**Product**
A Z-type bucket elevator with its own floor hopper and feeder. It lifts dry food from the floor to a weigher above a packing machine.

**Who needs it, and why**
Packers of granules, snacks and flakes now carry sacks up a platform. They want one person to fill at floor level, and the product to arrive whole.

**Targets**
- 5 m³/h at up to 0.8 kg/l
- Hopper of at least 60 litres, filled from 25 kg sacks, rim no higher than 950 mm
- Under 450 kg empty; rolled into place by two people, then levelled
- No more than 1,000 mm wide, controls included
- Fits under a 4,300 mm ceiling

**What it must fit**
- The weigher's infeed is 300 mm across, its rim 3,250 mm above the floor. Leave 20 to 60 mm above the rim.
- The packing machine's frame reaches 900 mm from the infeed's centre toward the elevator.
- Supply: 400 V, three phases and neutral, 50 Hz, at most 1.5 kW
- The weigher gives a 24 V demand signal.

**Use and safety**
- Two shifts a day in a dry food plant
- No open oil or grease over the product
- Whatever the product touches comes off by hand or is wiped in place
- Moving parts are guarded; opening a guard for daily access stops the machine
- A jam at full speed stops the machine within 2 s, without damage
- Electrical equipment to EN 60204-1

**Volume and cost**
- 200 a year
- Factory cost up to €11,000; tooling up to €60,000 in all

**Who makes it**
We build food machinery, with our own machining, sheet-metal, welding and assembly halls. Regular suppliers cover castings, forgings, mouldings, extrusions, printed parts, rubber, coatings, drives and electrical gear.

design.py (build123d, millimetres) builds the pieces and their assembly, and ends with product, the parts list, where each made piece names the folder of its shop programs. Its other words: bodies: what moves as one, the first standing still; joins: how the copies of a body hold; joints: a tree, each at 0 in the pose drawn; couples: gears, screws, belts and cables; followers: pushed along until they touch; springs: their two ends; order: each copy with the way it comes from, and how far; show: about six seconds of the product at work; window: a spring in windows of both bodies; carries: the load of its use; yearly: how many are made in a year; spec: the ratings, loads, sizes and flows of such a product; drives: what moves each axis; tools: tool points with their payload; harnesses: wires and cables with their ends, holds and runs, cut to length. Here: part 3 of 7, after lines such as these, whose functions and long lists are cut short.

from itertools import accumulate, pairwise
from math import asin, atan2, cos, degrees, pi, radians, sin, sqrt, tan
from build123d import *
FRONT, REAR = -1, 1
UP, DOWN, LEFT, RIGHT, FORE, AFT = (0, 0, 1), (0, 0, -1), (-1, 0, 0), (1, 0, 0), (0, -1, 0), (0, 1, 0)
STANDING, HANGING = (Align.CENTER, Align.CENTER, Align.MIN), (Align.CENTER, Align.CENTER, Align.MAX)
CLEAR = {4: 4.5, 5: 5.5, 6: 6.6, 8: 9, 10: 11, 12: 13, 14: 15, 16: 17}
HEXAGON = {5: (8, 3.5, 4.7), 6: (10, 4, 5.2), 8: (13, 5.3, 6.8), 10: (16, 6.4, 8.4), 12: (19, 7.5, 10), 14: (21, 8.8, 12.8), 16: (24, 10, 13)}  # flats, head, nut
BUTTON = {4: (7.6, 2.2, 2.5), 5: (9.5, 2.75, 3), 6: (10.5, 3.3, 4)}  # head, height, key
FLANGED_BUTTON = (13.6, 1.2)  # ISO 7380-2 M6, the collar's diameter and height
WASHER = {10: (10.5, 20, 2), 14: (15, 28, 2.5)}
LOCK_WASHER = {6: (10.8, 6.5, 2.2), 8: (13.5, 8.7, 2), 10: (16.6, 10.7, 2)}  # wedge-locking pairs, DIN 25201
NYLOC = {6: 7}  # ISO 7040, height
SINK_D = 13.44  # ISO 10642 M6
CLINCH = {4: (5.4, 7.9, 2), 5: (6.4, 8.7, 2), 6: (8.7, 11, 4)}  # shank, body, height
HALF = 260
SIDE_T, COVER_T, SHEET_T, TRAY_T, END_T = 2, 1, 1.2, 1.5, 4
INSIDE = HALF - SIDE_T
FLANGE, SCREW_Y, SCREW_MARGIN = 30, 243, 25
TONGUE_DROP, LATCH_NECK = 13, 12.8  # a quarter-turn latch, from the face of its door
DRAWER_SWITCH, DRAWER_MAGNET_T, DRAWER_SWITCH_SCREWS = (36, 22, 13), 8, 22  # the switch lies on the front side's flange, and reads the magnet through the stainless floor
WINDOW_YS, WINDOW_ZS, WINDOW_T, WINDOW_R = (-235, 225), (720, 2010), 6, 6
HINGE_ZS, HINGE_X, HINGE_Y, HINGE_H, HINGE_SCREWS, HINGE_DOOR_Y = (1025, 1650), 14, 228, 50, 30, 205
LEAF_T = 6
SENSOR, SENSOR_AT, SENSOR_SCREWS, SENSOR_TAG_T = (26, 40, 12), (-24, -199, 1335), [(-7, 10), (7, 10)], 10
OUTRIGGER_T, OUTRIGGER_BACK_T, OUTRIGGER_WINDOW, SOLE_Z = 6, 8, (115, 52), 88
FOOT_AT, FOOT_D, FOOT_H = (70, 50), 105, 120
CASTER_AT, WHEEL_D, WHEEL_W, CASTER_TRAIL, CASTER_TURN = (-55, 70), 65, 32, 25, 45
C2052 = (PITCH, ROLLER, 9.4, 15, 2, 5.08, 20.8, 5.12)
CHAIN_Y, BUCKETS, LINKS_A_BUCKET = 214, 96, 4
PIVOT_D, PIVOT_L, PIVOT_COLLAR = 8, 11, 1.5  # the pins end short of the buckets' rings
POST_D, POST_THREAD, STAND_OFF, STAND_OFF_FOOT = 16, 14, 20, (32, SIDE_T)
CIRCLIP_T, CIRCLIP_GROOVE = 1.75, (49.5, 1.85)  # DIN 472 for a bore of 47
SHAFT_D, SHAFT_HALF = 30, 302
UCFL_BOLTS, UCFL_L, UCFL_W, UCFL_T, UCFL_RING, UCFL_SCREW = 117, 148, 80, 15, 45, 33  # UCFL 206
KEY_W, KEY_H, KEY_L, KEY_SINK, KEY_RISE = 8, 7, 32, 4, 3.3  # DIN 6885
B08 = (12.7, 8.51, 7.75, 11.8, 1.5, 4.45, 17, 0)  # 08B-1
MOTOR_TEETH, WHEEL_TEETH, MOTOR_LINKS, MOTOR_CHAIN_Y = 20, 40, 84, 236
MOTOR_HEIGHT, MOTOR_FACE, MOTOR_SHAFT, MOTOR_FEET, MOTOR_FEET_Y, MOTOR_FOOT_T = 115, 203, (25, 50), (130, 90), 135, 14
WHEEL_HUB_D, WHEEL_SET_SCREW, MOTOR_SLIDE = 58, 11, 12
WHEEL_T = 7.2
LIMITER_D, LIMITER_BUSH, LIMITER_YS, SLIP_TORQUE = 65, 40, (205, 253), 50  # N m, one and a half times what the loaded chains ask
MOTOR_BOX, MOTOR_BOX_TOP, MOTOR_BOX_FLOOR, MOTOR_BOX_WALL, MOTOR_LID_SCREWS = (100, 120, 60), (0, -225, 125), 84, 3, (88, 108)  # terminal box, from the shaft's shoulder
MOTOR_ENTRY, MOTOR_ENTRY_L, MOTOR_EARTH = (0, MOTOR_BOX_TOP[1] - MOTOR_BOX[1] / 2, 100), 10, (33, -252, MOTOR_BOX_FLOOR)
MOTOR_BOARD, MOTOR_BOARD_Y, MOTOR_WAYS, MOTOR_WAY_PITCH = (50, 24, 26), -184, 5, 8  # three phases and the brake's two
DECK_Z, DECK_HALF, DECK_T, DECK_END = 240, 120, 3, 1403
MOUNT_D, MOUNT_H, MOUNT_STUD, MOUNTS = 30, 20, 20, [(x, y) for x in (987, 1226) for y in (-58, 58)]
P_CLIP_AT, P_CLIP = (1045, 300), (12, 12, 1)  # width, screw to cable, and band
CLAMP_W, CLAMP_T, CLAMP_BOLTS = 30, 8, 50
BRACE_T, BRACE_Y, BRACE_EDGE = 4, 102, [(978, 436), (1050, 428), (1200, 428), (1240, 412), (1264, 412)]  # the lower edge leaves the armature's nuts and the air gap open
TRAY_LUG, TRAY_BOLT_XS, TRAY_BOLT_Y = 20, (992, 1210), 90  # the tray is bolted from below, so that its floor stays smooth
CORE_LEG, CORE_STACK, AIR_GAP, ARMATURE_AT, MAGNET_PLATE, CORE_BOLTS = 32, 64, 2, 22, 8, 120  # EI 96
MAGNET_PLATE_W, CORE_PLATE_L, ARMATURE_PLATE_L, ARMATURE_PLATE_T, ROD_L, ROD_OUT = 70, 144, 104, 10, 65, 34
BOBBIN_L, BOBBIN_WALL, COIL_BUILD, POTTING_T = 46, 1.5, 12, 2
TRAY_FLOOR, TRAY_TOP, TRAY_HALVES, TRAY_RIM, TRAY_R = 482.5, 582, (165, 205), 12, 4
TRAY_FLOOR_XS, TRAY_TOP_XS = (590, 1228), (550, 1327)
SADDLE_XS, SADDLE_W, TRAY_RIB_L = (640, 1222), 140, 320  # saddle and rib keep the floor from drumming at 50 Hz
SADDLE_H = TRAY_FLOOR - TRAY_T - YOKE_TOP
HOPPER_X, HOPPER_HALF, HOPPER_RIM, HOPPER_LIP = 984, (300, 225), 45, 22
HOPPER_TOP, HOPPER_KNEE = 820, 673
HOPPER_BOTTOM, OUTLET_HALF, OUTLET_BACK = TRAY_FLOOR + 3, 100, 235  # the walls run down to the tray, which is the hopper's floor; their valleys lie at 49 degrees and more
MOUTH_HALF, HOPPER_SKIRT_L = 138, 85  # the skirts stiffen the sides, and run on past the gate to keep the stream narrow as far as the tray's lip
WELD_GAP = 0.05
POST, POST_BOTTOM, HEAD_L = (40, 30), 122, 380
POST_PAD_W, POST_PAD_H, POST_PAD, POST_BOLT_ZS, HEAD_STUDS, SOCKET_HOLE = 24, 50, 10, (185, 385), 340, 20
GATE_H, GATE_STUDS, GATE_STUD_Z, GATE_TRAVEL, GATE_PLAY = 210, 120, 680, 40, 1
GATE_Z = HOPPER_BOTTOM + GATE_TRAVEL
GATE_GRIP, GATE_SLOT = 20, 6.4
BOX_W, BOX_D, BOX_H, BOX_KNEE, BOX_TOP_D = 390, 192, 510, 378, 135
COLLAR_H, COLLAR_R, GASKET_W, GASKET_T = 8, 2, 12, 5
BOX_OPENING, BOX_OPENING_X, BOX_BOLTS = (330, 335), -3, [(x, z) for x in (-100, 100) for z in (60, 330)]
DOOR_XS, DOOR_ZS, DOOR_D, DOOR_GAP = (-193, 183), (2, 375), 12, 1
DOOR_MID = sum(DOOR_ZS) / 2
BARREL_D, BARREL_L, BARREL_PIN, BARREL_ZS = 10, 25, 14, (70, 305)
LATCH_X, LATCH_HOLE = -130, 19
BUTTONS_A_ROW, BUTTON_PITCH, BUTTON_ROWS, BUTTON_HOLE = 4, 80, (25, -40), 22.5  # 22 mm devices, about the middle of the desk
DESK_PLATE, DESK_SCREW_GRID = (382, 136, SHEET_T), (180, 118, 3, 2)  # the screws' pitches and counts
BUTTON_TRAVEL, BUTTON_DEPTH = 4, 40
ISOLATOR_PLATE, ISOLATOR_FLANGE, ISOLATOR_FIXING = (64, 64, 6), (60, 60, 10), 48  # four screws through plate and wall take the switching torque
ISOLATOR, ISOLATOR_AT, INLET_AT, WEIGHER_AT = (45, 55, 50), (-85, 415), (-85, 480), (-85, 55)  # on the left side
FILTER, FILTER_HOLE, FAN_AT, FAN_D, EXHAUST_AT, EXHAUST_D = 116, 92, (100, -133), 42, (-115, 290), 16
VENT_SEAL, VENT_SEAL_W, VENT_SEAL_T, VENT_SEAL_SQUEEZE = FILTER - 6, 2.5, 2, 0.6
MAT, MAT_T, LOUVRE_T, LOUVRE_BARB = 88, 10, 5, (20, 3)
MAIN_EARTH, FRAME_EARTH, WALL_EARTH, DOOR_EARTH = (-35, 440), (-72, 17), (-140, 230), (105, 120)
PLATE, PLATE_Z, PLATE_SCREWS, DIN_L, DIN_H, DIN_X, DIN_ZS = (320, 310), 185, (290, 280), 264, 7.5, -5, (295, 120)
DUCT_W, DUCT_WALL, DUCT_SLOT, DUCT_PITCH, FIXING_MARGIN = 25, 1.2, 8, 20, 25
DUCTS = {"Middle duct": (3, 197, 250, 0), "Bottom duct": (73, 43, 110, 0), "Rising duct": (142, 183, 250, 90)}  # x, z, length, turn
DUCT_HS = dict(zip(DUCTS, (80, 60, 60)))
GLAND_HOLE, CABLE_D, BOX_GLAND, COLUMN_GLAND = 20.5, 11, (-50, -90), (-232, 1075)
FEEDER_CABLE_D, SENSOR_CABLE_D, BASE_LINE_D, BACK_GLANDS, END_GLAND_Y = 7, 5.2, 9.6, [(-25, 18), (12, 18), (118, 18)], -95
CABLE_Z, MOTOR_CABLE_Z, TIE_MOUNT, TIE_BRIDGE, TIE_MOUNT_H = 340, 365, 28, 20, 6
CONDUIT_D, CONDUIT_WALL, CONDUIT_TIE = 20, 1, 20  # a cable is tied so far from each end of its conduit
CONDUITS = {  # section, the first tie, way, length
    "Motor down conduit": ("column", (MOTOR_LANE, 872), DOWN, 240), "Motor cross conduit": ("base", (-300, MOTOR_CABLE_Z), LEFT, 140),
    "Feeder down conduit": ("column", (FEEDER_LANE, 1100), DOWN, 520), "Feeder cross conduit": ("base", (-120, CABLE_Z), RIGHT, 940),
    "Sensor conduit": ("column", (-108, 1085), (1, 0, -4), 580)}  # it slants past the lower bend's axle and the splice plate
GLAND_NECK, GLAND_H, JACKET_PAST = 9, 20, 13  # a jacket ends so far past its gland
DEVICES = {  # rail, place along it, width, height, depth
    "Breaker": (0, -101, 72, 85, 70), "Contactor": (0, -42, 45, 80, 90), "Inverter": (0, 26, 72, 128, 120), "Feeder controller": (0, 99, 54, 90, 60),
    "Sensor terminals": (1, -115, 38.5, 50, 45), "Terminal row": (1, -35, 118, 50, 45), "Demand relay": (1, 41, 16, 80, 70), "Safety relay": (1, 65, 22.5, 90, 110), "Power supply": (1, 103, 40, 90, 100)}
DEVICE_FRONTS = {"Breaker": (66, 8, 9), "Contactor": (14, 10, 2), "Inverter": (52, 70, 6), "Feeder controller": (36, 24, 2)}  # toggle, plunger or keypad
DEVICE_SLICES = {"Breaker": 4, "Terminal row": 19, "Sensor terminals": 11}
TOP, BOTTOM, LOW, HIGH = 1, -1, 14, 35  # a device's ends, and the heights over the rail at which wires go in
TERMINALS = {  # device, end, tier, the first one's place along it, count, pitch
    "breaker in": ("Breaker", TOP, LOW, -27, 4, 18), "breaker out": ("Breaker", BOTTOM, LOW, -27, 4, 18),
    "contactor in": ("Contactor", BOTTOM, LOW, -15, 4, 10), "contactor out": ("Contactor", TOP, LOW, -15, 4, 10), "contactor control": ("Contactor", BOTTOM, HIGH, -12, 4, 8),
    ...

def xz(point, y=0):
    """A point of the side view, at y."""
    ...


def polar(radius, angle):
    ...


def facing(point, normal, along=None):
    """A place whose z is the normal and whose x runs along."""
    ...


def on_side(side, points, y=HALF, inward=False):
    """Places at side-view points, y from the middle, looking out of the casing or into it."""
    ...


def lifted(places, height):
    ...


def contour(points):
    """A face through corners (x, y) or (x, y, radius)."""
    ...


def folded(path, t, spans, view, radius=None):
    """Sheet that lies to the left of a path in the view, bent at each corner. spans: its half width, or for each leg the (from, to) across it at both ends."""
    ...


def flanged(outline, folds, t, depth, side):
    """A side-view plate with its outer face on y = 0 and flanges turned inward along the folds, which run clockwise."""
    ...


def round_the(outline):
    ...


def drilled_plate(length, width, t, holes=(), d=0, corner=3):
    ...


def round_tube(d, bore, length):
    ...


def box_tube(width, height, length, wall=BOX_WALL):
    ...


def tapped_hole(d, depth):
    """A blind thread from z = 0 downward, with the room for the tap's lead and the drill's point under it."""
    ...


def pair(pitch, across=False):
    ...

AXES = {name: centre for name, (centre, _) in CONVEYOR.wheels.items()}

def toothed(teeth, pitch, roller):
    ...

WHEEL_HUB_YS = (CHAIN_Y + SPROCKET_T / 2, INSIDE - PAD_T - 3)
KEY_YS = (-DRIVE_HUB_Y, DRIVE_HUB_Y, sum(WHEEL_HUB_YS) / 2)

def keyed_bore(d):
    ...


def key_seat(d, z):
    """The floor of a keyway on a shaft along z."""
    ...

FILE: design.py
def make_magnet_core():
    with BuildPart() as core:
        with BuildSketch(Plane.YZ):
            Rectangle(3 * CORE_LEG, 2 * CORE_LEG, align=(Align.CENTER, Align.MIN))
            with Locations(*pair(1.5 * CORE_LEG)):
                Rectangle(CORE_LEG / 2, 1.5 * CORE_LEG, align=(Align.CENTER, Align.MIN), mode=Mode.SUBTRACT)
        extrude(amount=CORE_STACK / 2, both=True)
    return core.part


def make_core_plate():
    return drilled_plate(MAGNET_PLATE_W, CORE_PLATE_L, MAGNET_PLATE, pair(CORE_BOLTS, across=True), CLEAR[8])


BOBBIN_TUBE = (CORE_STACK + 0.4 + 2 * BOBBIN_WALL, CORE_LEG + 0.4 + 2 * BOBBIN_WALL)
WINDING = (*(size + 2 * COIL_BUILD for size in BOBBIN_TUBE), BOBBIN_WALL + COIL_BUILD)
BOBBIN_CHEEK = (*(size + 2 * (COIL_BUILD + POTTING_T) for size in BOBBIN_TUBE), 6)


def make_bobbin():
    with BuildPart() as bobbin:
        with BuildSketch():
            RectangleRounded(*BOBBIN_TUBE, BOBBIN_WALL)
        extrude(amount=BOBBIN_L)
        with BuildSketch(Plane.XY, Plane.XY.offset(BOBBIN_L - BOBBIN_WALL)):
            RectangleRounded(*BOBBIN_CHEEK)
        extrude(amount=BOBBIN_WALL)
        Box(CORE_STACK + 0.4, CORE_LEG + 0.4, BOBBIN_L, align=STANDING, mode=Mode.SUBTRACT)
    return bobbin.part


def make_magnet_coil():
    with BuildPart() as coil:
        with BuildSketch():
            RectangleRounded(*WINDING)
            RectangleRounded(*BOBBIN_TUBE, BOBBIN_WALL, mode=Mode.SUBTRACT)
        extrude(amount=BOBBIN_L - 2 * BOBBIN_WALL)
    return coil.part


def make_coil_potting():
    """Resin between the bobbin's cheeks, which seals the winding and the joints of its leads."""
    with BuildPart() as potting:
        with BuildSketch():
            RectangleRounded(*BOBBIN_CHEEK)
            RectangleRounded(*WINDING, mode=Mode.SUBTRACT)
        extrude(amount=BOBBIN_L - 2 * BOBBIN_WALL)
    return potting.part


def make_armature():
    with BuildPart() as armature:
        Box(CORE_STACK, 3 * CORE_LEG, CORE_LEG / 2, align=STANDING)
    return armature.part


def make_armature_plate():
    return drilled_plate(MAGNET_PLATE_W, ARMATURE_PLATE_L, ARMATURE_PLATE_T, pair(CLAMP_BOLTS, across=True), 8)


TRAY_AT = Vector(TRAY_FLOOR_XS[1], 0, TRAY_FLOOR)
TRAY_RISE = Vector(TRAY_TOP_XS[1], 0, TRAY_TOP) - TRAY_AT


def make_tray():
    """Its origin is the middle of the floor's back edge."""
    (low, high), rise = TRAY_HALVES, TRAY_RISE.Z
    floor, top = (tuple(x - TRAY_AT.X for x in xs) for xs in (TRAY_FLOOR_XS, TRAY_TOP_XS))
    with BuildPart() as tray:
        add(folded([(high + TRAY_RIM, rise), (high, rise), (low, 0), (-low, 0), (-high, rise), (-high - TRAY_RIM, rise)], TRAY_T, list(pairwise([top, top, floor, floor, top, top])), Plane.YZ, TRAY_R))
    return tray.part


def make_tray_back():
    """Its top edge is turned out level, like the tray's sides."""
    low, high = ((-half - TRAY_T, half + TRAY_T) for half in TRAY_HALVES)
    top = Vector(TRAY_RISE.length, 0)
    with BuildPart() as back:
        add(folded([(0, 0), top, top + polar(TRAY_RIM, degrees(atan2(TRAY_RISE.Z, TRAY_RISE.X)))], TRAY_T, [(low, high), (high, high)], Plane.XZ))
    return back.part


def make_tray_saddle():
    half = SADDLE_W / 2
    with BuildPart() as saddle:
        add(folded([(-half, SADDLE_H), (-half, 0), (half, 0), (half, SADDLE_H)], DECK_T, [((0, SADDLE_XS[1] - SADDLE_XS[0]),) * 2] * 3, Plane.YZ, radius=4))
    return saddle.part


TRAY_LUG_ENDS = (SADDLE_W / 2 - TRAY_BOLT_Y, BRACE_Y - TRAY_BOLT_Y)


def make_tray_lug():
    """Square bar in the corner between the saddle and the tray's floor. Its origin is under its thread, and its y runs outward."""
    inner, outer = TRAY_LUG_ENDS
    with BuildPart() as lug:
        with Locations((0, inner)):
            Box(TRAY_LUG, outer - inner, SADDLE_H, align=(Align.CENTER, Align.MIN, Align.MIN))
        Hole(8 / 2)
    return lug.part


def make_tray_rib():
    return drilled_plate(TRAY_RIB_L, SADDLE_H, DECK_T)


# ======== Hopper. Its walls have their origin in the middle of the rim's plane, and meet corner to corner for welding.

KNEE_DROP, MOUTH_DROP, OUTLET_DROP = (z - HOPPER_TOP for z in (HOPPER_KNEE, GATE_Z + GATE_TRAVEL, HOPPER_BOTTOM))
MOUTH_BACK = OUTLET_BACK + (HOPPER_HALF[0] - OUTLET_BACK) * (MOUTH_DROP - OUTLET_DROP) / (KNEE_DROP - OUTLET_DROP)


def hopper_wall(out, half, mouth_out, mouth_span, view, skirted=False):
    """Lip, rim, upright and slope of a wall that stands so far out and is twice half long."""
    wall, mouth = ((start + WELD_GAP, end - WELD_GAP) for start, end in ((-half, half), mouth_span))
    skirt = tuple((-half - HOPPER_SKIRT_L, back - WELD_GAP) for back in (MOUTH_BACK, OUTLET_BACK))
    path = [(out + HOPPER_RIM, -HOPPER_LIP), (out + HOPPER_RIM, 0), (out, 0), (out, KNEE_DROP), (mouth_out, MOUTH_DROP)] + [(OUTLET_HALF, OUTLET_DROP)] * skirted
    return folded(path, SHEET_T, [(wall, wall)] * 3 + [(wall, mouth)] + [skirt] * skirted, view)


def make_hopper_side(side):
    with BuildPart() as wall:
        add(hopper_wall(HOPPER_HALF[1], HOPPER_HALF[0], MOUTH_HALF, (-HOPPER_HALF[0], MOUTH_BACK), Plane.YZ, skirted=True))
        if side == FRONT:
            mirror(about=Plane.XZ, mode=Mode.REPLACE)
    return wall.part


def make_hopper_back():
    """Its slope runs on between the sides' skirts."""
    spans = tuple((WELD_GAP - half, half - WELD_GAP) for half in (MOUTH_HALF, OUTLET_HALF))
    with BuildPart() as wall:
        add(hopper_wall(*HOPPER_HALF, MOUTH_BACK, (-MOUTH_HALF, MOUTH_HALF), Plane.XZ))
        add(folded([(MOUTH_BACK, MOUTH_DROP), (OUTLET_BACK, OUTLET_DROP)], SHEET_T, [spans], Plane.XZ))
    return wall.part


def make_hopper_gate_wall():
    with BuildPart() as wall:
        add(hopper_wall(*HOPPER_HALF, HOPPER_HALF[0], (-MOUTH_HALF, MOUTH_HALF), Plane((0, 0, 0), x_dir=LEFT, z_dir=AFT)))
    return wall.part


def make_rim_corner():
    with BuildPart() as corner:
        with BuildSketch():
            Circle(HOPPER_RIM - SHEET_T)
            Rectangle(HOPPER_RIM, HOPPER_RIM, align=Align.MIN, mode=Mode.INTERSECT)
        extrude(amount=-SHEET_T)
    return corner.part


def make_lip_corner():
    with BuildPart() as corner:
        with BuildSketch(Plane.XZ), Locations((HOPPER_RIM, 0)):
            Rectangle(SHEET_T, HOPPER_LIP, align=Align.MAX)
        revolve(axis=Axis.Z, revolution_arc=90)
    return corner.part


def make_hopper_gate():
    """Its lower corners are cut to the slope of the hopper's skirts."""
    wide, narrow = MOUTH_HALF - GATE_PLAY, OUTLET_HALF - GATE_PLAY
    with BuildPart() as gate:
        add(folded([(0, 0), (0, GATE_H), (-GATE_GRIP, GATE_H)], SHEET_T, wide, Plane.XZ))
        with BuildSketch(Plane.YZ):
            add(contour([(narrow, 0), (wide, 0), (wide, 2 * GATE_TRAVEL)]))
            mirror(about=Plane.YZ)
            with Locations((0, GATE_STUD_Z - GATE_Z)), Locations(*pair(GATE_STUDS)):
                SlotOverall(2 * GATE_TRAVEL + 6, GATE_SLOT, rotation=90)
        extrude(amount=-SHEET_T, mode=Mode.SUBTRACT)
    return gate.part


POST_TOP = HOPPER_TOP - SHEET_T - POST[1]


def make_hopper_post():
    with BuildPart() as post:
        add(box_tube(*POST, POST_TOP - POST_BOTTOM))
        with Locations(*[facing((0, 0, z - POST_BOTTOM), RIGHT) for z in POST_BOLT_ZS]):
            Hole(CLEAR[8] / 2)
            Cylinder(SOCKET_HOLE / 2, POST[0], align=STANDING, mode=Mode.SUBTRACT)  # lets the bolt and its socket in from outside
    return post.part


def make_post_head():
    with BuildPart() as head:
        add(box_tube(POST[1], POST[1], HEAD_L))
        with Locations(*[facing((0, 0, HEAD_L / 2 + dz), RIGHT) for dz, _ in pair(HEAD_STUDS)]):
            Hole(CLEAR[8] / 2)
    return head.part


def make_post_pad():
    return drilled_plate(POST_PAD_W, POST_PAD_H, POST_PAD, [(0, 0)], CLEAR[8])


# ======== Control box

BOX_PROFILE = [(0, BOX_H), (-BOX_TOP_D, BOX_H), (-BOX_D, BOX_KNEE), (-BOX_D, 0)]
DESK = facing((0, -(BOX_D + BOX_TOP_D) / 2, (BOX_KNEE + BOX_H) / 2), (0, BOX_KNEE - BOX_H, BOX_D - BOX_TOP_D))
BUTTONS = [Pos((k - (BUTTONS_A_ROW - 1) / 2) * BUTTON_PITCH, row) for row in BUTTON_ROWS for k in range(BUTTONS_A_ROW)]
DESK_SCREWS = GridLocations(*DESK_SCREW_GRID).local_locations
ISOLATOR_SCREWS = GridLocations(ISOLATOR_FIXING, ISOLATOR_FIXING, 2, 2).local_locations
DOOR_FACE = -BOX_D - DOOR_GAP - DOOR_D
BARREL_AT = (DOOR_XS[1] + BARREL_D / 2 + 1, -BOX_D - BARREL_D / 2 - 1)
PLATE_FACE = -SHEET_T - STAND_OFF - SIDE_T
GASKET_OUTSIDE, GASKET_INSIDE = ((*(size + SHEET_T + way * GASKET_W for size in BOX_OPENING), corner) for way, corner in ((1, 8), (-1, 3)))


def on_plate(x, z, turn=0):
    """A place on the mounting plate's face, from the plate's own origin."""
    return Pos(x - BOX_OPENING_X, z - PLATE_Z, SIDE_T) * Rot(0, 0, turn)


def fixings(length):
    return pair(length - 2 * FIXING_MARGIN)


DIN_SCREWS = [on_plate(DIN_X + x, z) for z in DIN_ZS for x, _ in fixings(DIN_L)]
DUCT_SCREWS = [on_plate(x, z, turn) * Pos(*screw) for x, z, length, turn in DUCTS.values() for screw in fixings(length)]


def make_box_front():
    with BuildPart() as front:
        add(folded(BOX_PROFILE, SHEET_T, BOX_W / 2 - SHEET_T, Plane.YZ))
        with BuildSketch(Plane.XZ.offset(BOX_D)), Locations((BOX_OPENING_X, DOOR_MID)):
            RectangleRounded(*BOX_OPENING, COLLAR_R)
        extrude(amount=-SHEET_T, mode=Mode.SUBTRACT)
        with Locations(DESK):
            with Locations(*BUTTONS):
                Hole(BUTTON_HOLE / 2, 2 * SHEET_T)
            with Locations(*DESK_SCREWS):
                Hole(CLINCH[4][0] / 2, 2 * SHEET_T)
    return front.part


def make_desk_plate():
    with BuildPart() as plate:
        add(drilled_plate(*DESK_PLATE, DESK_SCREWS, CLEAR[4]))
        with Locations(*BUTTONS):
            Hole(BUTTON_HOLE / 2)
    return plate.part


def make_box_back():
    with BuildPart() as back:
        add(folded([(SHEET_T - BOX_D, 0), (0, 0), (0, BOX_H - SHEET_T)], SHEET_T, BOX_W / 2 - SHEET_T, Plane.YZ))
        with Locations(*on_side(REAR, [*BOX_BOLTS, FRAME_EARTH], 0)):
            Hole(CLEAR[6] / 2, 2 * SHEET_T)
        with Locations(Pos(*BOX_GLAND), *on_side(REAR, BACK_GLANDS, 0)):
            Hole(GLAND_HOLE / 2, 2 * SHEET_T)
        with Locations(FAN_AT):
            Box(FILTER_HOLE, FILTER_HOLE, 2 * SHEET_T, mode=Mode.SUBTRACT)
    return back.part


def make_box_side(left):
    top, brow, knee, foot = BOX_PROFILE
    with BuildPart() as side:
        with BuildSketch(Plane.YZ):
            add(contour([top, (*brow, 2 * SHEET_T), (*knee, 2 * SHEET_T), foot, (0, 0, 2 * SHEET_T)]))
            if left:
                with Locations(ISOLATOR_AT):
                    Circle(BUTTON_HOLE / 2, mode=Mode.SUBTRACT)
                    with Locations(*ISOLATOR_SCREWS):
                        Circle(CLEAR[4] / 2, mode=Mode.SUBTRACT)
                with Locations(INLET_AT, WEIGHER_AT):
                    Circle(GLAND_HOLE / 2, mode=Mode.SUBTRACT)
                with Locations(EXHAUST_AT):
                    Rectangle(FILTER_HOLE, FILTER_HOLE, mode=Mode.SUBTRACT)
        extrude(amount=SHEET_T / 2, both=True)
    return side.part


def make_box_door():
    (left, right), (bottom, top) = DOOR_XS, DOOR_ZS
    outline = [(left, bottom), (left, top), (right, top), (right, bottom)]
    with BuildPart() as door:
        add(flanged(outline, round_the(outline), SHEET_T, DOOR_D, FRONT))
        with Locations(facing((LATCH_X, 0, DOOR_MID), FORE)):
            Hole(LATCH_HOLE / 2, 2 * SHEET_T)
    return door.part


def make_door_collar():
    """Half of the upstand round the opening, whose edge presses into the door's gasket."""
    x, y = (size / 2 for size in BOX_OPENING)
    with BuildPart() as collar:
        add(folded([(WELD_GAP, y), (x, y), (x, -y), (WELD_GAP, -y)], SHEET_T, COLLAR_H / 2, Plane.XY, radius=COLLAR_R))
    return collar.part


def make_door_gasket():
    with BuildPart() as gasket:
        with BuildSketch():
            RectangleRounded(*GASKET_OUTSIDE)
            RectangleRounded(*GASKET_INSIDE, mode=Mode.SUBTRACT)
        extrude(amount=GASKET_T)
    return gasket.part


def make_mounting_plate():
    with BuildPart() as plate:
        add(drilled_plate(*PLATE, SIDE_T))
        with Locations(*DIN_SCREWS, *DUCT_SCREWS):
            Hole(CLINCH[5][0] / 2)
        with GridLocations(*PLATE_SCREWS, 2, 2):
            Hole(CLEAR[6] / 2)
    return plate.part


# ======== Bought parts

def make_hex_bolt(d, length):
    flats, head, _ = HEXAGON[d]
    with BuildPart() as bolt:
        with BuildSketch():
            RegularPolygon(flats / 2, 6, major_radius=False)
        extrude(amount=head)
        Cylinder(d / 2, length, align=HANGING)
    return bolt.part


def make_button_screw(d, length):
    head, height, key = BUTTON[d]
    with BuildPart() as screw:
        with BuildSketch(Plane.XZ):
            add(contour([(0, -length), (d / 2, -length), (d / 2, 0), (head / 2, 0), (head / 2 - 0.4, 0.4 * height), (0.65 * key, height), (0, height)]))
        revolve(axis=Axis.Z)
        with BuildSketch(Plane.XY.offset(height)):
            RegularPolygon(key / 2, 6, major_radius=False)
        extrude(amount=-0.6 * height, mode=Mode.SUBTRACT)
    return screw.part


def make_flanged_screw(length):
    with BuildPart() as screw:
        add(make_button_screw(6, length))
        Cylinder(FLANGED_BUTTON[0] / 2, FLANGED_BUTTON[1], align=STANDING)
    return screw.part


def make_sunk_screw(length):
    with BuildPart() as screw:
        Cylinder(6 / 2, length, align=HANGING)
        Cone(6 / 2, SINK_D / 2, (SINK_D - 6) / 2, align=HANGING)
        with BuildSketch():
            RegularPolygon(2, 6, major_radius=False)
        extrude(amount=-2.5, mode=Mode.SUBTRACT)
    return screw.part


def make_thumb_screw():
    with BuildPart() as screw:
        with BuildSketch(Plane.XZ):
            add(contour([(0, -10), (3, -10), (3, 0), (6, 0), (6, 10), (12, 10, 1), (12, 15, 1), (0, 15)]))
        revolve(axis=Axis.Z)
    return screw.part


def make_rod(d, length, align=HANGING):
    with BuildPart() as rod:
        Cylinder(d / 2, length, align=align)
    return rod.part


def make_nut(d, height=None, flats=None):
    with BuildPart() as nut:
        with BuildSketch():
            RegularPolygon((flats or HEXAGON[d][0]) / 2, 6, major_radius=False)
            Circle(d / 2, mode=Mode.SUBTRACT)
        extrude(amount=height or HEXAGON[d][2])
    return nut.part


def make_nyloc_nut(d):
    flats, _, height = HEXAGON[d]
    with BuildPart() as nut:
        add(make_nut(d))
        with Locations((0, 0, height)):
            Cone(0.47 * flats, 0.4 * flats, NYLOC[d] - height, align=STANDING)
        Hole(d / 2)
    return nut.part

def make_wing_nut():
    with BuildPart() as nut:
        Cone(6, 4.8, 7.8, align=STANDING)
        with BuildSketch(Plane.XZ):
            add(contour([(4, 2), (15, 11), (15, 15.6, 2), (9, 15.6, 2), (4, 7)]))
            mirror(about=Plane.YZ)
        extrude(amount=1.2, both=True)
        Hole(6 / 2)
    return nut.part


def make_knurled_nut():
    """DIN 467, M6."""
    with BuildPart() as nut:
        with BuildSketch(Plane.XZ):
            add(contour([(3, 0), (6, 0), (6, 1), (12, 1, 0.5), (12, 6, 0.5), (3, 6)]))
        revolve(axis=Axis.Z)
    return nut.part


def make_clinch_nut(d):
    shank, body, height = CLINCH[d]
    with BuildPart() as nut:
        Cylinder(body / 2, height, align=STANDING)
        Cylinder(shank / 2, 0.9, align=HANGING)
        Hole(d / 2)
    return nut.part


def make_washer(d):
    bore, outside, t = WASHER[d]
    return round_tube(outside, bore, t)


def make_circlip():
    """DIN 472, as it sits in its groove."""
    radius = CIRCLIP_GROOVE[0] / 2
    with BuildPart() as clip:
        with BuildSketch():
            Circle(radius)
            with Locations((1, 0)):
                Circle(radius - 3.4, mode=Mode.SUBTRACT)
            Rectangle(radius, 12, align=(Align.MIN, Align.CENTER), mode=Mode.SUBTRACT)
            with Locations(polar(radius - 4.3, 24), polar(radius - 4.3, -24)):
                Circle(3)
                Circle(1.25, mode=Mode.SUBTRACT)
        extrude(amount=CIRCLIP_T)
    return clip.part


def make_key():
    with BuildPart() as key:
        with BuildSketch():
            SlotOverall(KEY_L, KEY_W)
        extrude(amount=KEY_H)
    return key.part


def chain_link(sizes, number, connecting=False):
    """Even links are inner ones, with the rollers; odd ones have the pins' staked ends, or a spring clip."""
    pitch, roller, width, height, plate, pin, over, bore = sizes
    gap = width + 2 * plate * (number % 2)
    pivots = [point for k, point in enumerate(pair(pitch), number) if bore and k % LINKS_A_BUCKET == 0]
    with BuildPart() as link:
        with BuildSketch(Plane.XY.offset(gap / 2), Plane.XY.offset(-gap / 2 - plate)):
            if number % 2:
                SlotCenterToCenter(pitch, height)
            else:
                Rectangle(pitch + height / 2, height - 2)  # its ends lie hidden between roller and outer plate
        extrude(amount=plate)
        if number % 2:
            with Locations(*(point for point in pair(pitch) if point not in pivots)), Locations(facing((0, 0, gap / 2), UP), facing((0, 0, -gap / 2), DOWN)):
                Box(pin, pin, (over - gap) / 2, align=STANDING)
        else:
            with Locations(*pair(pitch)):
                Cylinder(roller / 2, width)
        if pivots:
            with Locations(*pivots):
                Hole(bore / 2)
        if connecting:
            with BuildSketch(Plane.XY.offset(gap / 2 + plate)):
                SlotCenterToCenter(pitch, height - 3)
                with Locations((-pitch / 2, 0)):  # the open end trails
                    Rectangle(2 * pitch, pin / 2, mode=Mode.SUBTRACT)
            extrude(amount=plate / 2)
    return link.part.solids()


def make_chain(loop, sizes):
    """Inner and outer links in turn, about the drive shaft's axis, closed by a connecting link."""
    pins = [xz(loop.point(loop.first_pin + k)) - xz(AXES["drive"]) for k in range(round(loop.links))]
    links = [chain_link(sizes, k) for k in range(LINKS_A_BUCKET)] * (len(pins) // LINKS_A_BUCKET)
    links[1] = chain_link(sizes, 1, connecting=True)
    return Compound([solid.moved(facing((a + b) / 2, FORE, b - a)) for link, (a, b) in zip(links, round_the(pins)) for solid in link])


def make_chain_pin():
    """A bucket's pivot, the extended end of every fourth pin; its z points at the bucket."""
    _, _, width, _, plate, _, over, bore = C2052
    shank, face, shoulder = bore / 2 - 0.02, width / 2 + 2 * plate, over / 2 + PIVOT_COLLAR
    with BuildPart() as pin:
        with BuildSketch(Plane.XZ):
            add(contour([(0, width / 2), (shank, width / 2), (shank, face), (6, face), (6, shoulder), (PIVOT_D / 2, shoulder), (PIVOT_D / 2, shoulder + PIVOT_L), (0, shoulder + PIVOT_L)]))
        revolve(axis=Axis.Z)
    return pin.part


def make_chain_wheel():
    with BuildPart() as wheel:
        extrude(toothed(WHEEL_TEETH, *B08[:2]), WHEEL_T / 2, both=True)
        with Locations((0, 0, MOTOR_CHAIN_Y - sum(WHEEL_HUB_YS) / 2)):
            Cylinder(WHEEL_HUB_D / 2, WHEEL_HUB_YS[1] - WHEEL_HUB_YS[0])
        extrude(keyed_bore(SHAFT_D), 30, both=True, mode=Mode.SUBTRACT)
        with Locations(facing((WHEEL_HUB_D / 2, 0, WHEEL_SET_SCREW), RIGHT)):
            Hole(6 / 2, WHEEL_HUB_D / 2)
    return wheel.part


def make_motor_sprocket():
    with BuildPart() as sprocket:
        extrude(toothed(MOTOR_TEETH, *B08[:2]), WHEEL_T / 2, both=True)
        Hole(LIMITER_BUSH / 2)
    return sprocket.part


def make_torque_limiter():
    """Keyed hub, pressure plate, disc spring and setting nut; two dry linings grip the sprocket, whose middle is the origin."""
    (nut_end, hub_end), face, rim, bush = (MOTOR_CHAIN_Y - y for y in LIMITER_YS), WHEEL_T / 2, LIMITER_D / 2, LIMITER_BUSH / 2
    with BuildPart() as limiter:
        with BuildSketch(Plane.XZ):
            add(contour([(0, hub_end), (rim, hub_end), (rim, -face), (bush, -face), (bush, face), (rim, face), (rim, face + 9), (bush, face + 13), (bush, nut_end), (0, nut_end)]))
        revolve(axis=Axis.Z)
        with BuildSketch(Plane.XY.offset(face + 12)):
            RegularPolygon(25, 6, major_radius=False)
        extrude(amount=10)
        extrude(keyed_bore(MOTOR_SHAFT[0]), nut_end, both=True, mode=Mode.SUBTRACT)
        with Locations(facing((rim, 0, -WHEEL_SET_SCREW), RIGHT)):
            Hole(6 / 2, rim)
    return limiter.part


LID_SCREWS = [Pos(x, y) for x, _ in pair(MOTOR_LID_SCREWS[0]) for y, _ in pair(MOTOR_LID_SCREWS[1])]
MOTOR_THREADS = [(Pos(MOTOR_EARTH), 6, 12), *((Pos(MOTOR_BOX_TOP) * screw, 4, 11) for screw in LID_SCREWS)]


def make_gearmotor():
    """Its origin is the shaft's shoulder."""
    feet_y, (width, length, height) = MOTOR_FEET_Y - MOTOR_FACE, MOTOR_BOX
    with BuildPart() as motor:
        with BuildSketch():  # gear case, stator, brake and fan cowl
            add(contour([(0, 0), (36, 0), (40, -15), (54, -15, 8), (54, -125), (82, -135), (82, -150), (70, -150), (70, -300), (80, -300), (80, -400, 15), (0, -400)]))
        revolve(axis=Axis.Y)
        with BuildSketch(Plane.XZ.offset(155)), PolarLocations(74, 24):
            Rectangle(12, 3)
        extrude(amount=140)
        with BuildSketch(Plane.XZ.offset(400)), PolarLocations(42, 16):  # the fan's grille
            SlotOverall(36, 6)
        extrude(amount=-2, mode=Mode.SUBTRACT)
        with BuildSketch(Plane(MOTOR_BOX_TOP)):
            RectangleRounded(width, length, 6)
        extrude(amount=-height)
        with BuildSketch(Plane(MOTOR_BOX_TOP)):
            Rectangle(width - 2 * MOTOR_BOX_WALL, length - 2 * MOTOR_BOX_WALL)
            with Locations(*LID_SCREWS):
                Circle(6, mode=Mode.SUBTRACT)
        extrude(amount=MOTOR_BOX_FLOOR - MOTOR_BOX_TOP[2], mode=Mode.SUBTRACT)
        with Locations(facing(MOTOR_ENTRY, FORE)):
            Cylinder(14, MOTOR_ENTRY_L, align=HANGING)
            Hole(20 / 2, MOTOR_ENTRY_L)
        for place, d, depth in MOTOR_THREADS:
            with Locations(place):
                add(tapped_hole(d, depth), mode=Mode.SUBTRACT)
        with Locations((0, feet_y, -MOTOR_HEIGHT)):
            Box(MOTOR_FEET[0] + 30, MOTOR_FEET[1] + 30, MOTOR_FOOT_T, align=STANDING)
            Box(90, MOTOR_FEET[1], MOTOR_HEIGHT - 20, align=STANDING)
            with GridLocations(*MOTOR_FEET, 2, 2):
                Hole(CLEAR[10] / 2, MOTOR_FOOT_T)
        with Locations(facing((0, 0, 0), AFT)):
            Hole(MOTOR_SHAFT[0] / 2 + 0.05, 30)
    return motor.part


def make_terminal_lid():
    return drilled_plate(*MOTOR_BOX[:2], MOTOR_BOX_WALL, LID_SCREWS, CLEAR[4], corner=6)


BOARD_MOUTH = facing((0, -MOTOR_BOARD[1] / 2, MOTOR_ENTRY[2] - MOTOR_BOX_FLOOR), FORE)


def make_terminal_board():
    with BuildPart() as board:
        Box(*MOTOR_BOARD, align=STANDING)
        with Locations(BOARD_MOUTH, Pos(0, -6, MOTOR_BOARD[2])), GridLocations(MOTOR_WAY_PITCH, 0, MOTOR_WAYS, 1):
            Hole(2, 6)
    return board.part


def make_gearmotor_shaft():
    d, length = MOTOR_SHAFT
    with BuildPart() as shaft:
        with Locations((0, 0, -length)):
            Cylinder(d / 2, length + 30, align=STANDING)
        with BuildSketch(Plane(key_seat(d, MOTOR_FACE - KEY_YS[2]))):
            SlotOverall(KEY_L, KEY_W)
        extrude(amount=KEY_H, mode=Mode.SUBTRACT)
    return shaft.part


def make_grease_nipple():
    """DIN 71412 A, M6; it comes with the bearing unit."""
    with BuildPart() as nipple:
        with BuildSketch():
            RegularPolygon(3.5, 6, major_radius=False)
        extrude(amount=5)
        with BuildSketch(Plane.XZ):
            add(contour([(0, 5), (3, 5), (2.2, 8), (3.4, 10.5, 1), (2, 13), (0, 13)]))
        revolve(axis=Axis.Z)
    return nipple.part


def make_bearing_housing():
    ear = (UCFL_L - UCFL_BOLTS) / 2
    lean = degrees(asin((UCFL_W / 2 - ear) / (UCFL_BOLTS / 2)))
    waist, tip = polar(UCFL_W / 2, 90 - lean), Vector(UCFL_BOLTS / 2, 0) + polar(ear, 90 - lean)
    with BuildPart() as housing:
        with BuildSketch():
            with BuildLine():
                for s in (1, -1):
                    ThreePointArc((-s * waist.X, s * waist.Y), (0, s * UCFL_W / 2), waist * s)
                    Line(waist * s, tip * s)
                    ThreePointArc(tip * s, (s * UCFL_L / 2, 0), (s * tip.X, -s * tip.Y))
                    Line((s * tip.X, -s * tip.Y), (s * waist.X, -s * waist.Y))
            make_face()
        extrude(amount=UCFL_T)
        Cone(UCFL_W / 2 - 1, UCFL_W / 2 - 4, 31, align=STANDING)
        fillet(housing.edges().sort_by(Axis.Z)[-1], 3)
        with Locations(Rot(0, 0, 60) * facing((UCFL_W / 2 - 4, 0, UCFL_T + 6), RIGHT)):
            add(make_grease_nipple())
        Hole(UCFL_RING / 2)
        with Locations(*pair(UCFL_BOLTS)):
            Hole(16 / 2)
    return housing.part


INSERT_SCREWS = [Rot(0, 0, angle) * facing((SHAFT_D / 2, 0, UCFL_SCREW), RIGHT) for angle in (30, 150)]


def make_bearing_insert():
    with BuildPart() as insert:
        add(round_tube(UCFL_RING - 0.1, SHAFT_D, 38))
        with Locations(*INSERT_SCREWS):
            Hole(6 / 2, 10)
    return insert.part


def make_foot():
    with BuildPart() as foot:
        with BuildSketch(Plane.XZ):
            add(contour([(0, 0), (FOOT_D / 2, 0), (FOOT_D / 2, 10, 4), (18, 22), (14, 30), (8, 30), (8, FOOT_H), (0, FOOT_H)]))
        revolve(axis=Axis.Z)
        with BuildSketch(Plane.XY.offset(30)):
            RegularPolygon(19 / 2, 6, major_radius=False)
        extrude(amount=10)
    return foot.part


SWIVEL_Z, CASTER_STEM = SOLE_Z - 11, 25


def make_caster_stem():
    with BuildPart() as stem:
        Cylinder(26, SOLE_Z - SWIVEL_Z, align=HANGING)
        Cylinder(16 / 2, CASTER_STEM, align=STANDING)
    return stem.part


def make_caster_fork():
    """Its origin is on the floor under the swivel."""
    with BuildPart() as fork:
        with BuildSketch(Plane.XZ):
            add(contour([(22, SWIVEL_Z), (-24, SWIVEL_Z), (-CASTER_TRAIL - 14, WHEEL_D / 2 - 12, 10), (-CASTER_TRAIL + 10, WHEEL_D / 2 - 12, 10), (22, SWIVEL_Z - 15)]))
        extrude(amount=WHEEL_W / 2 + 5, both=True)
        Box(2 * WHEEL_D, WHEEL_W + 2, SWIVEL_Z - 4, align=STANDING, mode=Mode.SUBTRACT)
        with Locations(facing((-CASTER_TRAIL, 0, WHEEL_D / 2), FORE)):
            Cylinder(5, WHEEL_W + 16)
    return fork.part


def make_caster_wheel():
    with BuildPart() as wheel:
        Cylinder(WHEEL_D / 2, WHEEL_W)
        fillet(wheel.edges().filter_by(GeomType.CIRCLE), 5)
        Hole(10.1 / 2)
    return wheel.part


def make_rubber_mount():
    with BuildPart() as mount:
        Cylinder(MOUNT_D / 2, MOUNT_H, align=STANDING)
        with Locations((0, 0, MOUNT_H / 2)):
            Cylinder(8 / 2, MOUNT_H + 2 * MOUNT_STUD)
    return mount.part


LEAF_FACE = COVER_T + WINDOW_T + LEAF_T


def make_window_hinge(on_door):
    """One leaf, about the pin; the door's leaf has the middle knuckle."""
    knuckle, third = 6.5, HINGE_H / 3
    seat, edge, screw_y = (COVER_T + WINDOW_T, HINGE_DOOR_Y - 13, HINGE_DOOR_Y) if on_door else (COVER_T, HALF, SCREW_Y)
    with BuildPart() as leaf:
        with BuildSketch():
            with Locations((-HINGE_X, -HINGE_Y)):
                add(contour([(seat, HINGE_Y), (LEAF_FACE, HINGE_Y), (LEAF_FACE, edge, 3), (seat, edge)]))
            Circle(knuckle)
        extrude(amount=HINGE_H / 2, both=True)
        with Locations(*([(0, 0, -third), (0, 0, third)] if on_door else [(0, 0, 0)])):
            Cylinder(knuckle + 0.3, third + 0.2, mode=Mode.SUBTRACT)
        Cylinder(2.55 if on_door else 2.5, HINGE_H, mode=Mode.SUBTRACT if on_door else Mode.ADD)
        with Locations(*[facing((0, screw_y - HINGE_Y, z), RIGHT) for z, _ in pair(HINGE_SCREWS)]):
            Hole(CLEAR[5] / 2)
    return leaf.part


def make_door_hinge(on_door):
    """Half a weld-on barrel hinge, with the rib that it is welded by."""
    with BuildPart() as barrel:
        with BuildSketch():
            Circle(BARREL_D / 2)
            Rectangle(BARREL_D / 2 + 1, 4, align=(Align.MIN, Align.CENTER), rotation=180 if on_door else 90)
        extrude(amount=BARREL_L if on_door else -BARREL_L)
        Cylinder(2.55 if on_door else 2.5, BARREL_PIN, align=STANDING, mode=Mode.SUBTRACT if on_door else Mode.ADD)
    return barrel.part


def make_latch_housing():
    with BuildPart() as housing:
        Cone(14, 12, 5, align=STANDING)
        Cylinder(LATCH_HOLE / 2, LATCH_NECK, align=HANGING)
        Hole(12.1 / 2)
    return housing.part


def make_latch_tongue(grip):
    """Slotted spindle and cranked tongue, which bears so far behind the door's face."""
    with BuildPart() as tongue:
        with Locations((0, 0, 5)):
            Cylinder(6, TONGUE_DROP + 7, align=HANGING)
            Box(2, 12, 3, align=HANGING, mode=Mode.SUBTRACT)
        add(folded([(10, -TONGUE_DROP), (-18, -TONGUE_DROP), (-30, -grip), (-48, -grip)], 3, 8, Plane.XZ, radius=1))
        with BuildSketch(Plane.YZ.offset(-32)):  # ramps, by which it rides on to the frame
            add(contour([(3, -grip), (8, -grip), (8, -grip - 1.8)]))
            mirror(about=Plane.YZ)
        extrude(amount=-16, mode=Mode.SUBTRACT)
    return tongue.part


def make_panel_body(kind):
    """The fixed part of a 22 mm panel device, on the panel's face; its terminals are at the back."""
    barrel = [(0, -16), (11, -16), (11, 0)] if kind == "isolator" else [(0, -BUTTON_DEPTH), (10, -BUTTON_DEPTH), (10, -16), (11, -16), (11, 0)]
    front = {"bezel": [(15, 0), (15, 11, 2), (11.5, 11), (11.5, 2), (0, 2)],
             "lamp": [(15, 0), (15, 6), (13, 6), (13, 17, 7), (0, 17)],
             "knob": [(13, 0), (13, 3), (3.05, 3), (3.05, -8), (0, -8)],
             "isolator": [(3.05, 0), (3.05, -8), (0, -8)]}[kind]
    with BuildPart() as body:
        with BuildSketch(Plane.XZ):
            add(contour(barrel + front))
        revolve(axis=Axis.Z)
        if kind == "isolator":
            add(drilled_plate(*ISOLATOR_PLATE, [(0, 0)], 6.1))
            with Locations(*ISOLATOR_SCREWS):
                Hole(CLEAR[4] / 2)
    return body.part


def make_actuator(kind):
    """The part of a panel device that the hand moves."""
    with BuildPart() as actuator:
        with BuildSketch(Plane.XZ):
            add(contour({"button": [(0, 2 + BUTTON_TRAVEL), (11.45, 2 + BUTTON_TRAVEL), (11.45, 14, 1), (0, 14)],
                         "mushroom": [(0, 2 + BUTTON_TRAVEL), (11.45, 2 + BUTTON_TRAVEL), (11.45, 20), (20, 20), (20, 32, 8), (0, 32)],
                         "knob": [(0, -8), (3, -8), (3, 3), (10, 3), (9, 19, 2), (0, 19)],
                         "selector": [(0, 2), (11.45, 2), (11.45, 12), (0, 12)],
                         "isolator": [(0, -8), (3, -8), (3, 6), (24, 6), (24, 14, 2), (0, 14)]}[kind]))
        revolve(axis=Axis.Z)
        if kind in ("selector", "isolator"):
            with BuildSketch(Plane.XY.offset(12)):
                SlotOverall(26 if kind == "selector" else 44, 8, rotation=90)
            extrude(amount=14)
    return actuator.part


def make_isolator():
    """Its flange has four M4 inserts, and takes the neck of the handle; the wires go into its back."""
    with BuildPart() as switch:
        Box(*ISOLATOR, align=STANDING)
        add(drilled_plate(*ISOLATOR_FLANGE))
        Hole(BUTTON_HOLE / 2, 15)
        with Locations(*ISOLATOR_SCREWS):
            Hole(4 / 2, ISOLATOR_FLANGE[2])
        with Locations((0, 0, ISOLATOR[2])), GridLocations(10, ISOLATOR[1] - 15, 4, 2):
            Hole(2, 4)
    return switch.part


def make_panel_socket(male):
    """M12 connector, IEC 61076-2, with an M20 neck through the wall."""
    with BuildPart() as socket:
        with BuildSketch():
            RegularPolygon(12, 6, major_radius=False)
        extrude(amount=4)
        Cylinder(20 / 2, 9, align=HANGING)
        add(round_tube(*((12, 8.4) if male else (16, 12)), 16))
    return socket.part


def make_vent_seal():
    """Foam in a groove of the filter frame; the wall squeezes it by 30%."""
    with BuildPart() as seal:
        with BuildSketch(Plane.XY.offset(-VENT_SEAL_SQUEEZE)):
            RectangleRounded(VENT_SEAL, VENT_SEAL, 2 + VENT_SEAL_W)
            RectangleRounded(VENT_SEAL - 2 * VENT_SEAL_W, VENT_SEAL - 2 * VENT_SEAL_W, 2, mode=Mode.SUBTRACT)
        extrude(amount=VENT_SEAL_T)
    return seal.part


def make_filter(depth):
    """A filter frame that snaps into a square hole; the deeper one holds a fan."""
    neck = FILTER_HOLE - 0.4
    with BuildPart() as frame:
        add(drilled_plate(FILTER, FILTER, LOUVRE_T, corner=6))
        add(make_vent_seal(), mode=Mode.SUBTRACT)
        Box(neck, neck, depth, align=HANGING)
        with BuildSketch(Plane.XZ):
            add(contour([(neck / 2, -SHEET_T), (neck / 2 + 0.8, -SHEET_T), (neck / 2, -7)]))
            mirror(about=Plane.YZ)
        extrude(amount=15, both=True)
        Box(MAT, MAT, 2 * EXHAUST_D, mode=Mode.SUBTRACT)
        Box(MAT + 2, LOUVRE_BARB[0] + 1, LOUVRE_BARB[1], align=STANDING, mode=Mode.SUBTRACT)
        with Locations((0, 0, -MAT_T)), PolarLocations(0, 2, angular_range=180):  # the mat lies on a cross
            Box(MAT, 2, EXHAUST_D - MAT_T, align=HANGING)
        if depth > EXHAUST_D:
            with Locations((0, 0, -(depth + EXHAUST_D) / 2)):
                Cylinder(40, depth - EXHAUST_D, mode=Mode.SUBTRACT)
                Cylinder(16, depth - EXHAUST_D - 4)
                with PolarLocations(28, 7):
                    Box(28, 18, 1.2, rotation=(35, 0, 0))
    return frame.part


def make_dust_mat():
    with BuildPart() as mat:
        Box(MAT, MAT, MAT_T, align=HANGING)
    return mat.part


def make_louvre():
    """It is prised off to change the mat."""
    size, (width, height) = MAT - 0.2, LOUVRE_BARB
    with BuildPart() as louvre:
        Box(size, size, LOUVRE_T, align=STANDING)
        with GridLocations(0, 8, 1, 10):
            Box(size - 3, 5, LOUVRE_T, align=STANDING, mode=Mode.SUBTRACT)
        with BuildSketch(Plane.XZ):
            add(contour([(size / 2, 0), (size / 2 + 0.6, height), (size / 2, height)]))
            mirror(about=Plane.YZ)
        extrude(amount=width / 2, both=True)
    return louvre.part


def make_duct(name):
    """Slotted trunking; the rising one has its fingers broken out where the middle one meets it."""
    (_, z, length, turn), height = DUCTS[name], DUCT_HS[name]
    with BuildPart() as duct:
        with BuildSketch(Plane.YZ):
            outer, inner = DUCT_W / 2, DUCT_W / 2 - DUCT_WALL
            add(contour([(0, 0), (outer, 0), (outer, height - 2), (outer + 0.5, height - 2), (outer, height), (inner, height), (inner, DUCT_WALL), (0, DUCT_WALL)]))
            mirror(about=Plane.YZ)
        extrude(amount=length / 2, both=True)
        with Locations(*[(x, 0, 8) for x in duct_slots(length)]):
            Box(DUCT_SLOT, 2 * DUCT_W, height, align=STANDING, mode=Mode.SUBTRACT)
        with Locations(*fixings(length)):
            Hole(CLEAR[5] / 2)
        if turn:
            with Locations((DUCTS["Middle duct"][1] - z, DUCT_W / 2, 8)):
                Box(DUCT_PITCH + DUCT_SLOT, DUCT_W, height, align=STANDING, mode=Mode.SUBTRACT)
    return duct.part


def duct_slots(length):
    return [length / 2 - FIXING_MARGIN - DUCT_PITCH * k for k in range(length // DUCT_PITCH - 1)]


def make_duct_lid(length):
    """Its origin is on the duct's top edges."""
    half = DUCT_W / 2
    with BuildPart() as lid:
        with BuildSketch(Plane.YZ):
            add(contour([(0, 0), (half + 0.6, 0), (half + 0.6, -2), (half + 0.1, -2), (half + 0.6, -4), (half + 1.4, -4), (half + 1.4, DUCT_WALL), (0, DUCT_WALL)]))
            mirror(about=Plane.YZ)
        extrude(amount=length / 2, both=True)
    return lid.part


def make_sensor():
    with BuildPart() as sensor:
        add(drilled_plate(*SENSOR))
        with Locations((0, 0, SENSOR[2])), Locations(*SENSOR_SCREWS):
            CounterBoreHole(CLEAR[4] / 2, 4, 4)
    return sensor.part


def make_interlock_tag():
    """The coded actuator, which the sensor reads across 3 mm."""
    return drilled_plate(*SENSOR[:2], SENSOR_TAG_T, SENSOR_SCREWS, 4)


def make_drawer_switch(height):
    """The switch, or the thinner coded magnet that it reads across 8 mm."""
    return drilled_plate(*DRAWER_SWITCH[:2], height, pair(DRAWER_SWITCH_SCREWS), 4)


def make_din_rail():
    """EN 60715, 35 x 7.5."""
    with BuildPart() as rail:
        with BuildSketch(Plane.YZ):
            add(contour([(0, 0), (13.5, 0), (13.5, 6.5), (17.5, 6.5), (17.5, 7.5), (12.5, 7.5), (12.5, 1), (0, 1)]))
            mirror(about=Plane.YZ)
        extrude(amount=DIN_L / 2, both=True)
        with Locations(*fixings(DIN_L)):
            Hole(CLEAR[5] / 2)
    return rail.part


def make_device(name):
    """A housing that snaps on the rail, with a shoulder of terminals above and below; its origin is on the rail's face."""
    _, _, width, height, depth = DEVICES[name]
    with BuildPart() as device:
        with BuildSketch(Plane.YZ):
            add(contour([(0, 0), (17.5, 0), (17.5, -1), (16.9, -1), (17.5, -4), (height / 2, -4), (height / 2, depth - 18), (height / 2 - 14, depth - 18), (height / 2 - 14, depth, 2), (0, depth)]))
            mirror(about=Plane.YZ)
        extrude(amount=width / 2, both=True)
        if name in DEVICE_SLICES:
            with Locations((0, 0, depth)), GridLocations(width / DEVICE_SLICES[name], 0, DEVICE_SLICES[name] - 1, 1):
                Box(0.6, height, 2, mode=Mode.SUBTRACT)
        if name in DEVICE_FRONTS:
            with Locations((0, 0, depth)):
                add(drilled_plate(*DEVICE_FRONTS[name], corner=2))
        for _, end, tier, start, count, pitch in (group for group in TERMINALS.values() if group[0] == name):
            with Locations(*[facing((start + k * pitch, end * height / 2, tier), (0, end, 0)) for k in range(count)]):
                Hole(min(2, 0.4 * pitch), 6)
            with Locations(*[(start + k * pitch, end * (height / 2 - (4 if tier == LOW else 10)), depth - 18) for k in range(count)]):
                Hole(min(2, 0.4 * pitch), 3)
    return device.part


def make_gland(cable):
    with BuildPart() as gland:
        with BuildSketch():
            RegularPolygon(12, 6, major_radius=False)
        extrude(amount=5)
        with BuildSketch(Plane.XZ):
            add(contour([(0, -GLAND_NECK), (10, -GLAND_NECK), (10, 5), (11.5, 5), (11.5, GLAND_H, 4), (0, GLAND_H)]))
        revolve(axis=Axis.Z)
        Hole(cable / 2)
    return gland.part


def make_p_clip():
    """Its origin is under its screw; the cable runs along x."""
    (width, reach, band), radius = P_CLIP, FEEDER_CABLE_D / 2
    with BuildPart() as clip:
        with BuildSketch(Plane.YZ):
            with Locations((-width / 2, 0)):
                Rectangle(width / 2 + reach, 2 * band, align=Align.MIN)
            with Locations((reach, radius + band)):
                Circle(radius + band)
                Circle(radius, mode=Mode.SUBTRACT)
        extrude(amount=width / 2, both=True)
        Hole(CLEAR[6] / 2)
    return clip.part


def make_tie_mount(size):
    """The cable lies on its saddle, along x."""
    with BuildPart() as mount:
        add(drilled_plate(size, size, 2))
        Box(12, 7, TIE_MOUNT_H, align=STANDING)
        with Locations((0, 0, 2)):
            Box(6, 7, 2.4, align=STANDING, mode=Mode.SUBTRACT)
    return mount.part


# ======== Layout: where each copy lies, what it is joined to, and the step at which it goes in

PLACES, JOINS = {}, []


def put(piece, *places):
    """Adds copies of a piece, and gives their names."""
    known = PLACES.setdefault(piece, [])
    known += places
    return [f"{piece}-{k + 1}" for k in range(len(known) - len(places), len(known))]


def place_of(copy):
    piece, _, number = copy.rpartition("-")
    return PLACES[piece][int(number) - 1]


def placed(piece, shape):
    return [shape.moved(place) for place in PLACES[piece]]


def joined(copies, host, how="weld"):
    JOINS.extend([copy, host[0], how] for copy in copies)
    return copies


def first(copies):
    return [{"put": copies}]


def step(copies, way, travel=60):
    return [{"put": copies, "from": list(way), "travel": travel}]


def by_way_of(copies, *moves):
    """A step of several moves, from the place outward."""
    return [{"put": copies, "path": [list(move) for move in moves]}]


def along_own_axis(copies, travel=30, way=1, then=()):
    """Steps that bring screws, nuts and posts in along their own z."""
    ways = {}
    for copy in copies:
        ways.setdefault(tuple(round(v, 6) for v in Plane(place_of(copy)).z_dir * way), []).append(copy)
    return [s for axis, alike in ways.items() for s in (by_way_of(alike, Vector(axis) * travel, *then) if then else step(alike, axis, travel))]


def fit(piece, places, travel=30, then=()):
    return along_own_axis(put(piece, *places), travel, then=then)


def on_washers(piece, d, places, travel=30):
    return fit(f"Washer M{d}", places, travel) + fit(piece, lifted(places, WASHER[d][2]), travel)


def locked(piece, d, places, travel=30, then=()):
    return fit(f"Lock washer M{d}", places, travel, then) + fit(piece, lifted(places, LOCK_WASHER[d][2]), travel, then)


def weld_on(host, piece, places, how="weld"):
    return along_own_axis(joined(put(piece, *places), host, how))


def aside(group, steps, way, travel=100, then=()):
    return [{"group": group, "steps": steps}, *(by_way_of(["@" + group], Vector(way) * travel, *then) if then else step(["@" + group], way, travel))]


def copies_in(steps):
    return [copy for s in steps for copy in (copies_in(s["steps"]) if "group" in s else s["put"]) if not copy.startswith("@")]


def named(side):
    return "front" if side == FRONT else "rear"


BODIES, JOINTS, COUPLES = {"frame": []}, [], []


def joint(name, kind, copies, at, axis, on="frame", **more):
    BODIES[name] = list(copies)
    JOINTS.append({"name": name, "type": kind, "on": on, "moves": name, "at": list(at), "axis": list(axis), **more})


# ---- Rails and cams go on the side plates
RAIL_RUNS = {  # the sprocket that the straight leaves, rail, count, shift from the straight's middle
    "base": [("drive", "Short rail", 1, 0), ("tail", "Short rail", 1, 0)], "column": [("lower bend", "Long rail", 3, -100), ("return bend", "Long rail", 3, 50)],
    "arm": [("upper bend", "Long rail", 1, 0), ("head", "Long rail", 1, 0)]}


def on_front_wall(point, way):
    return facing(xz(point, -INSIDE), AFT, way)


CONDUIT_TIES = {}


def conduit(plate, name):
    """A cable's tube, with a tie bridge before and after it."""
    _, start, way, length = CONDUITS[name]
    seat = on_front_wall(start, way)
    bridges = weld_on(plate, "Tie bridge", [seat, seat * Pos(length + 2 * CONDUIT_TIE, 0)])
    CONDUIT_TIES[name] = copies_in(bridges)
    return bridges + step(joined(put(name, seat * facing((CONDUIT_TIE, 0, CONDUIT_D / 2), RIGHT)), plate), AFT)
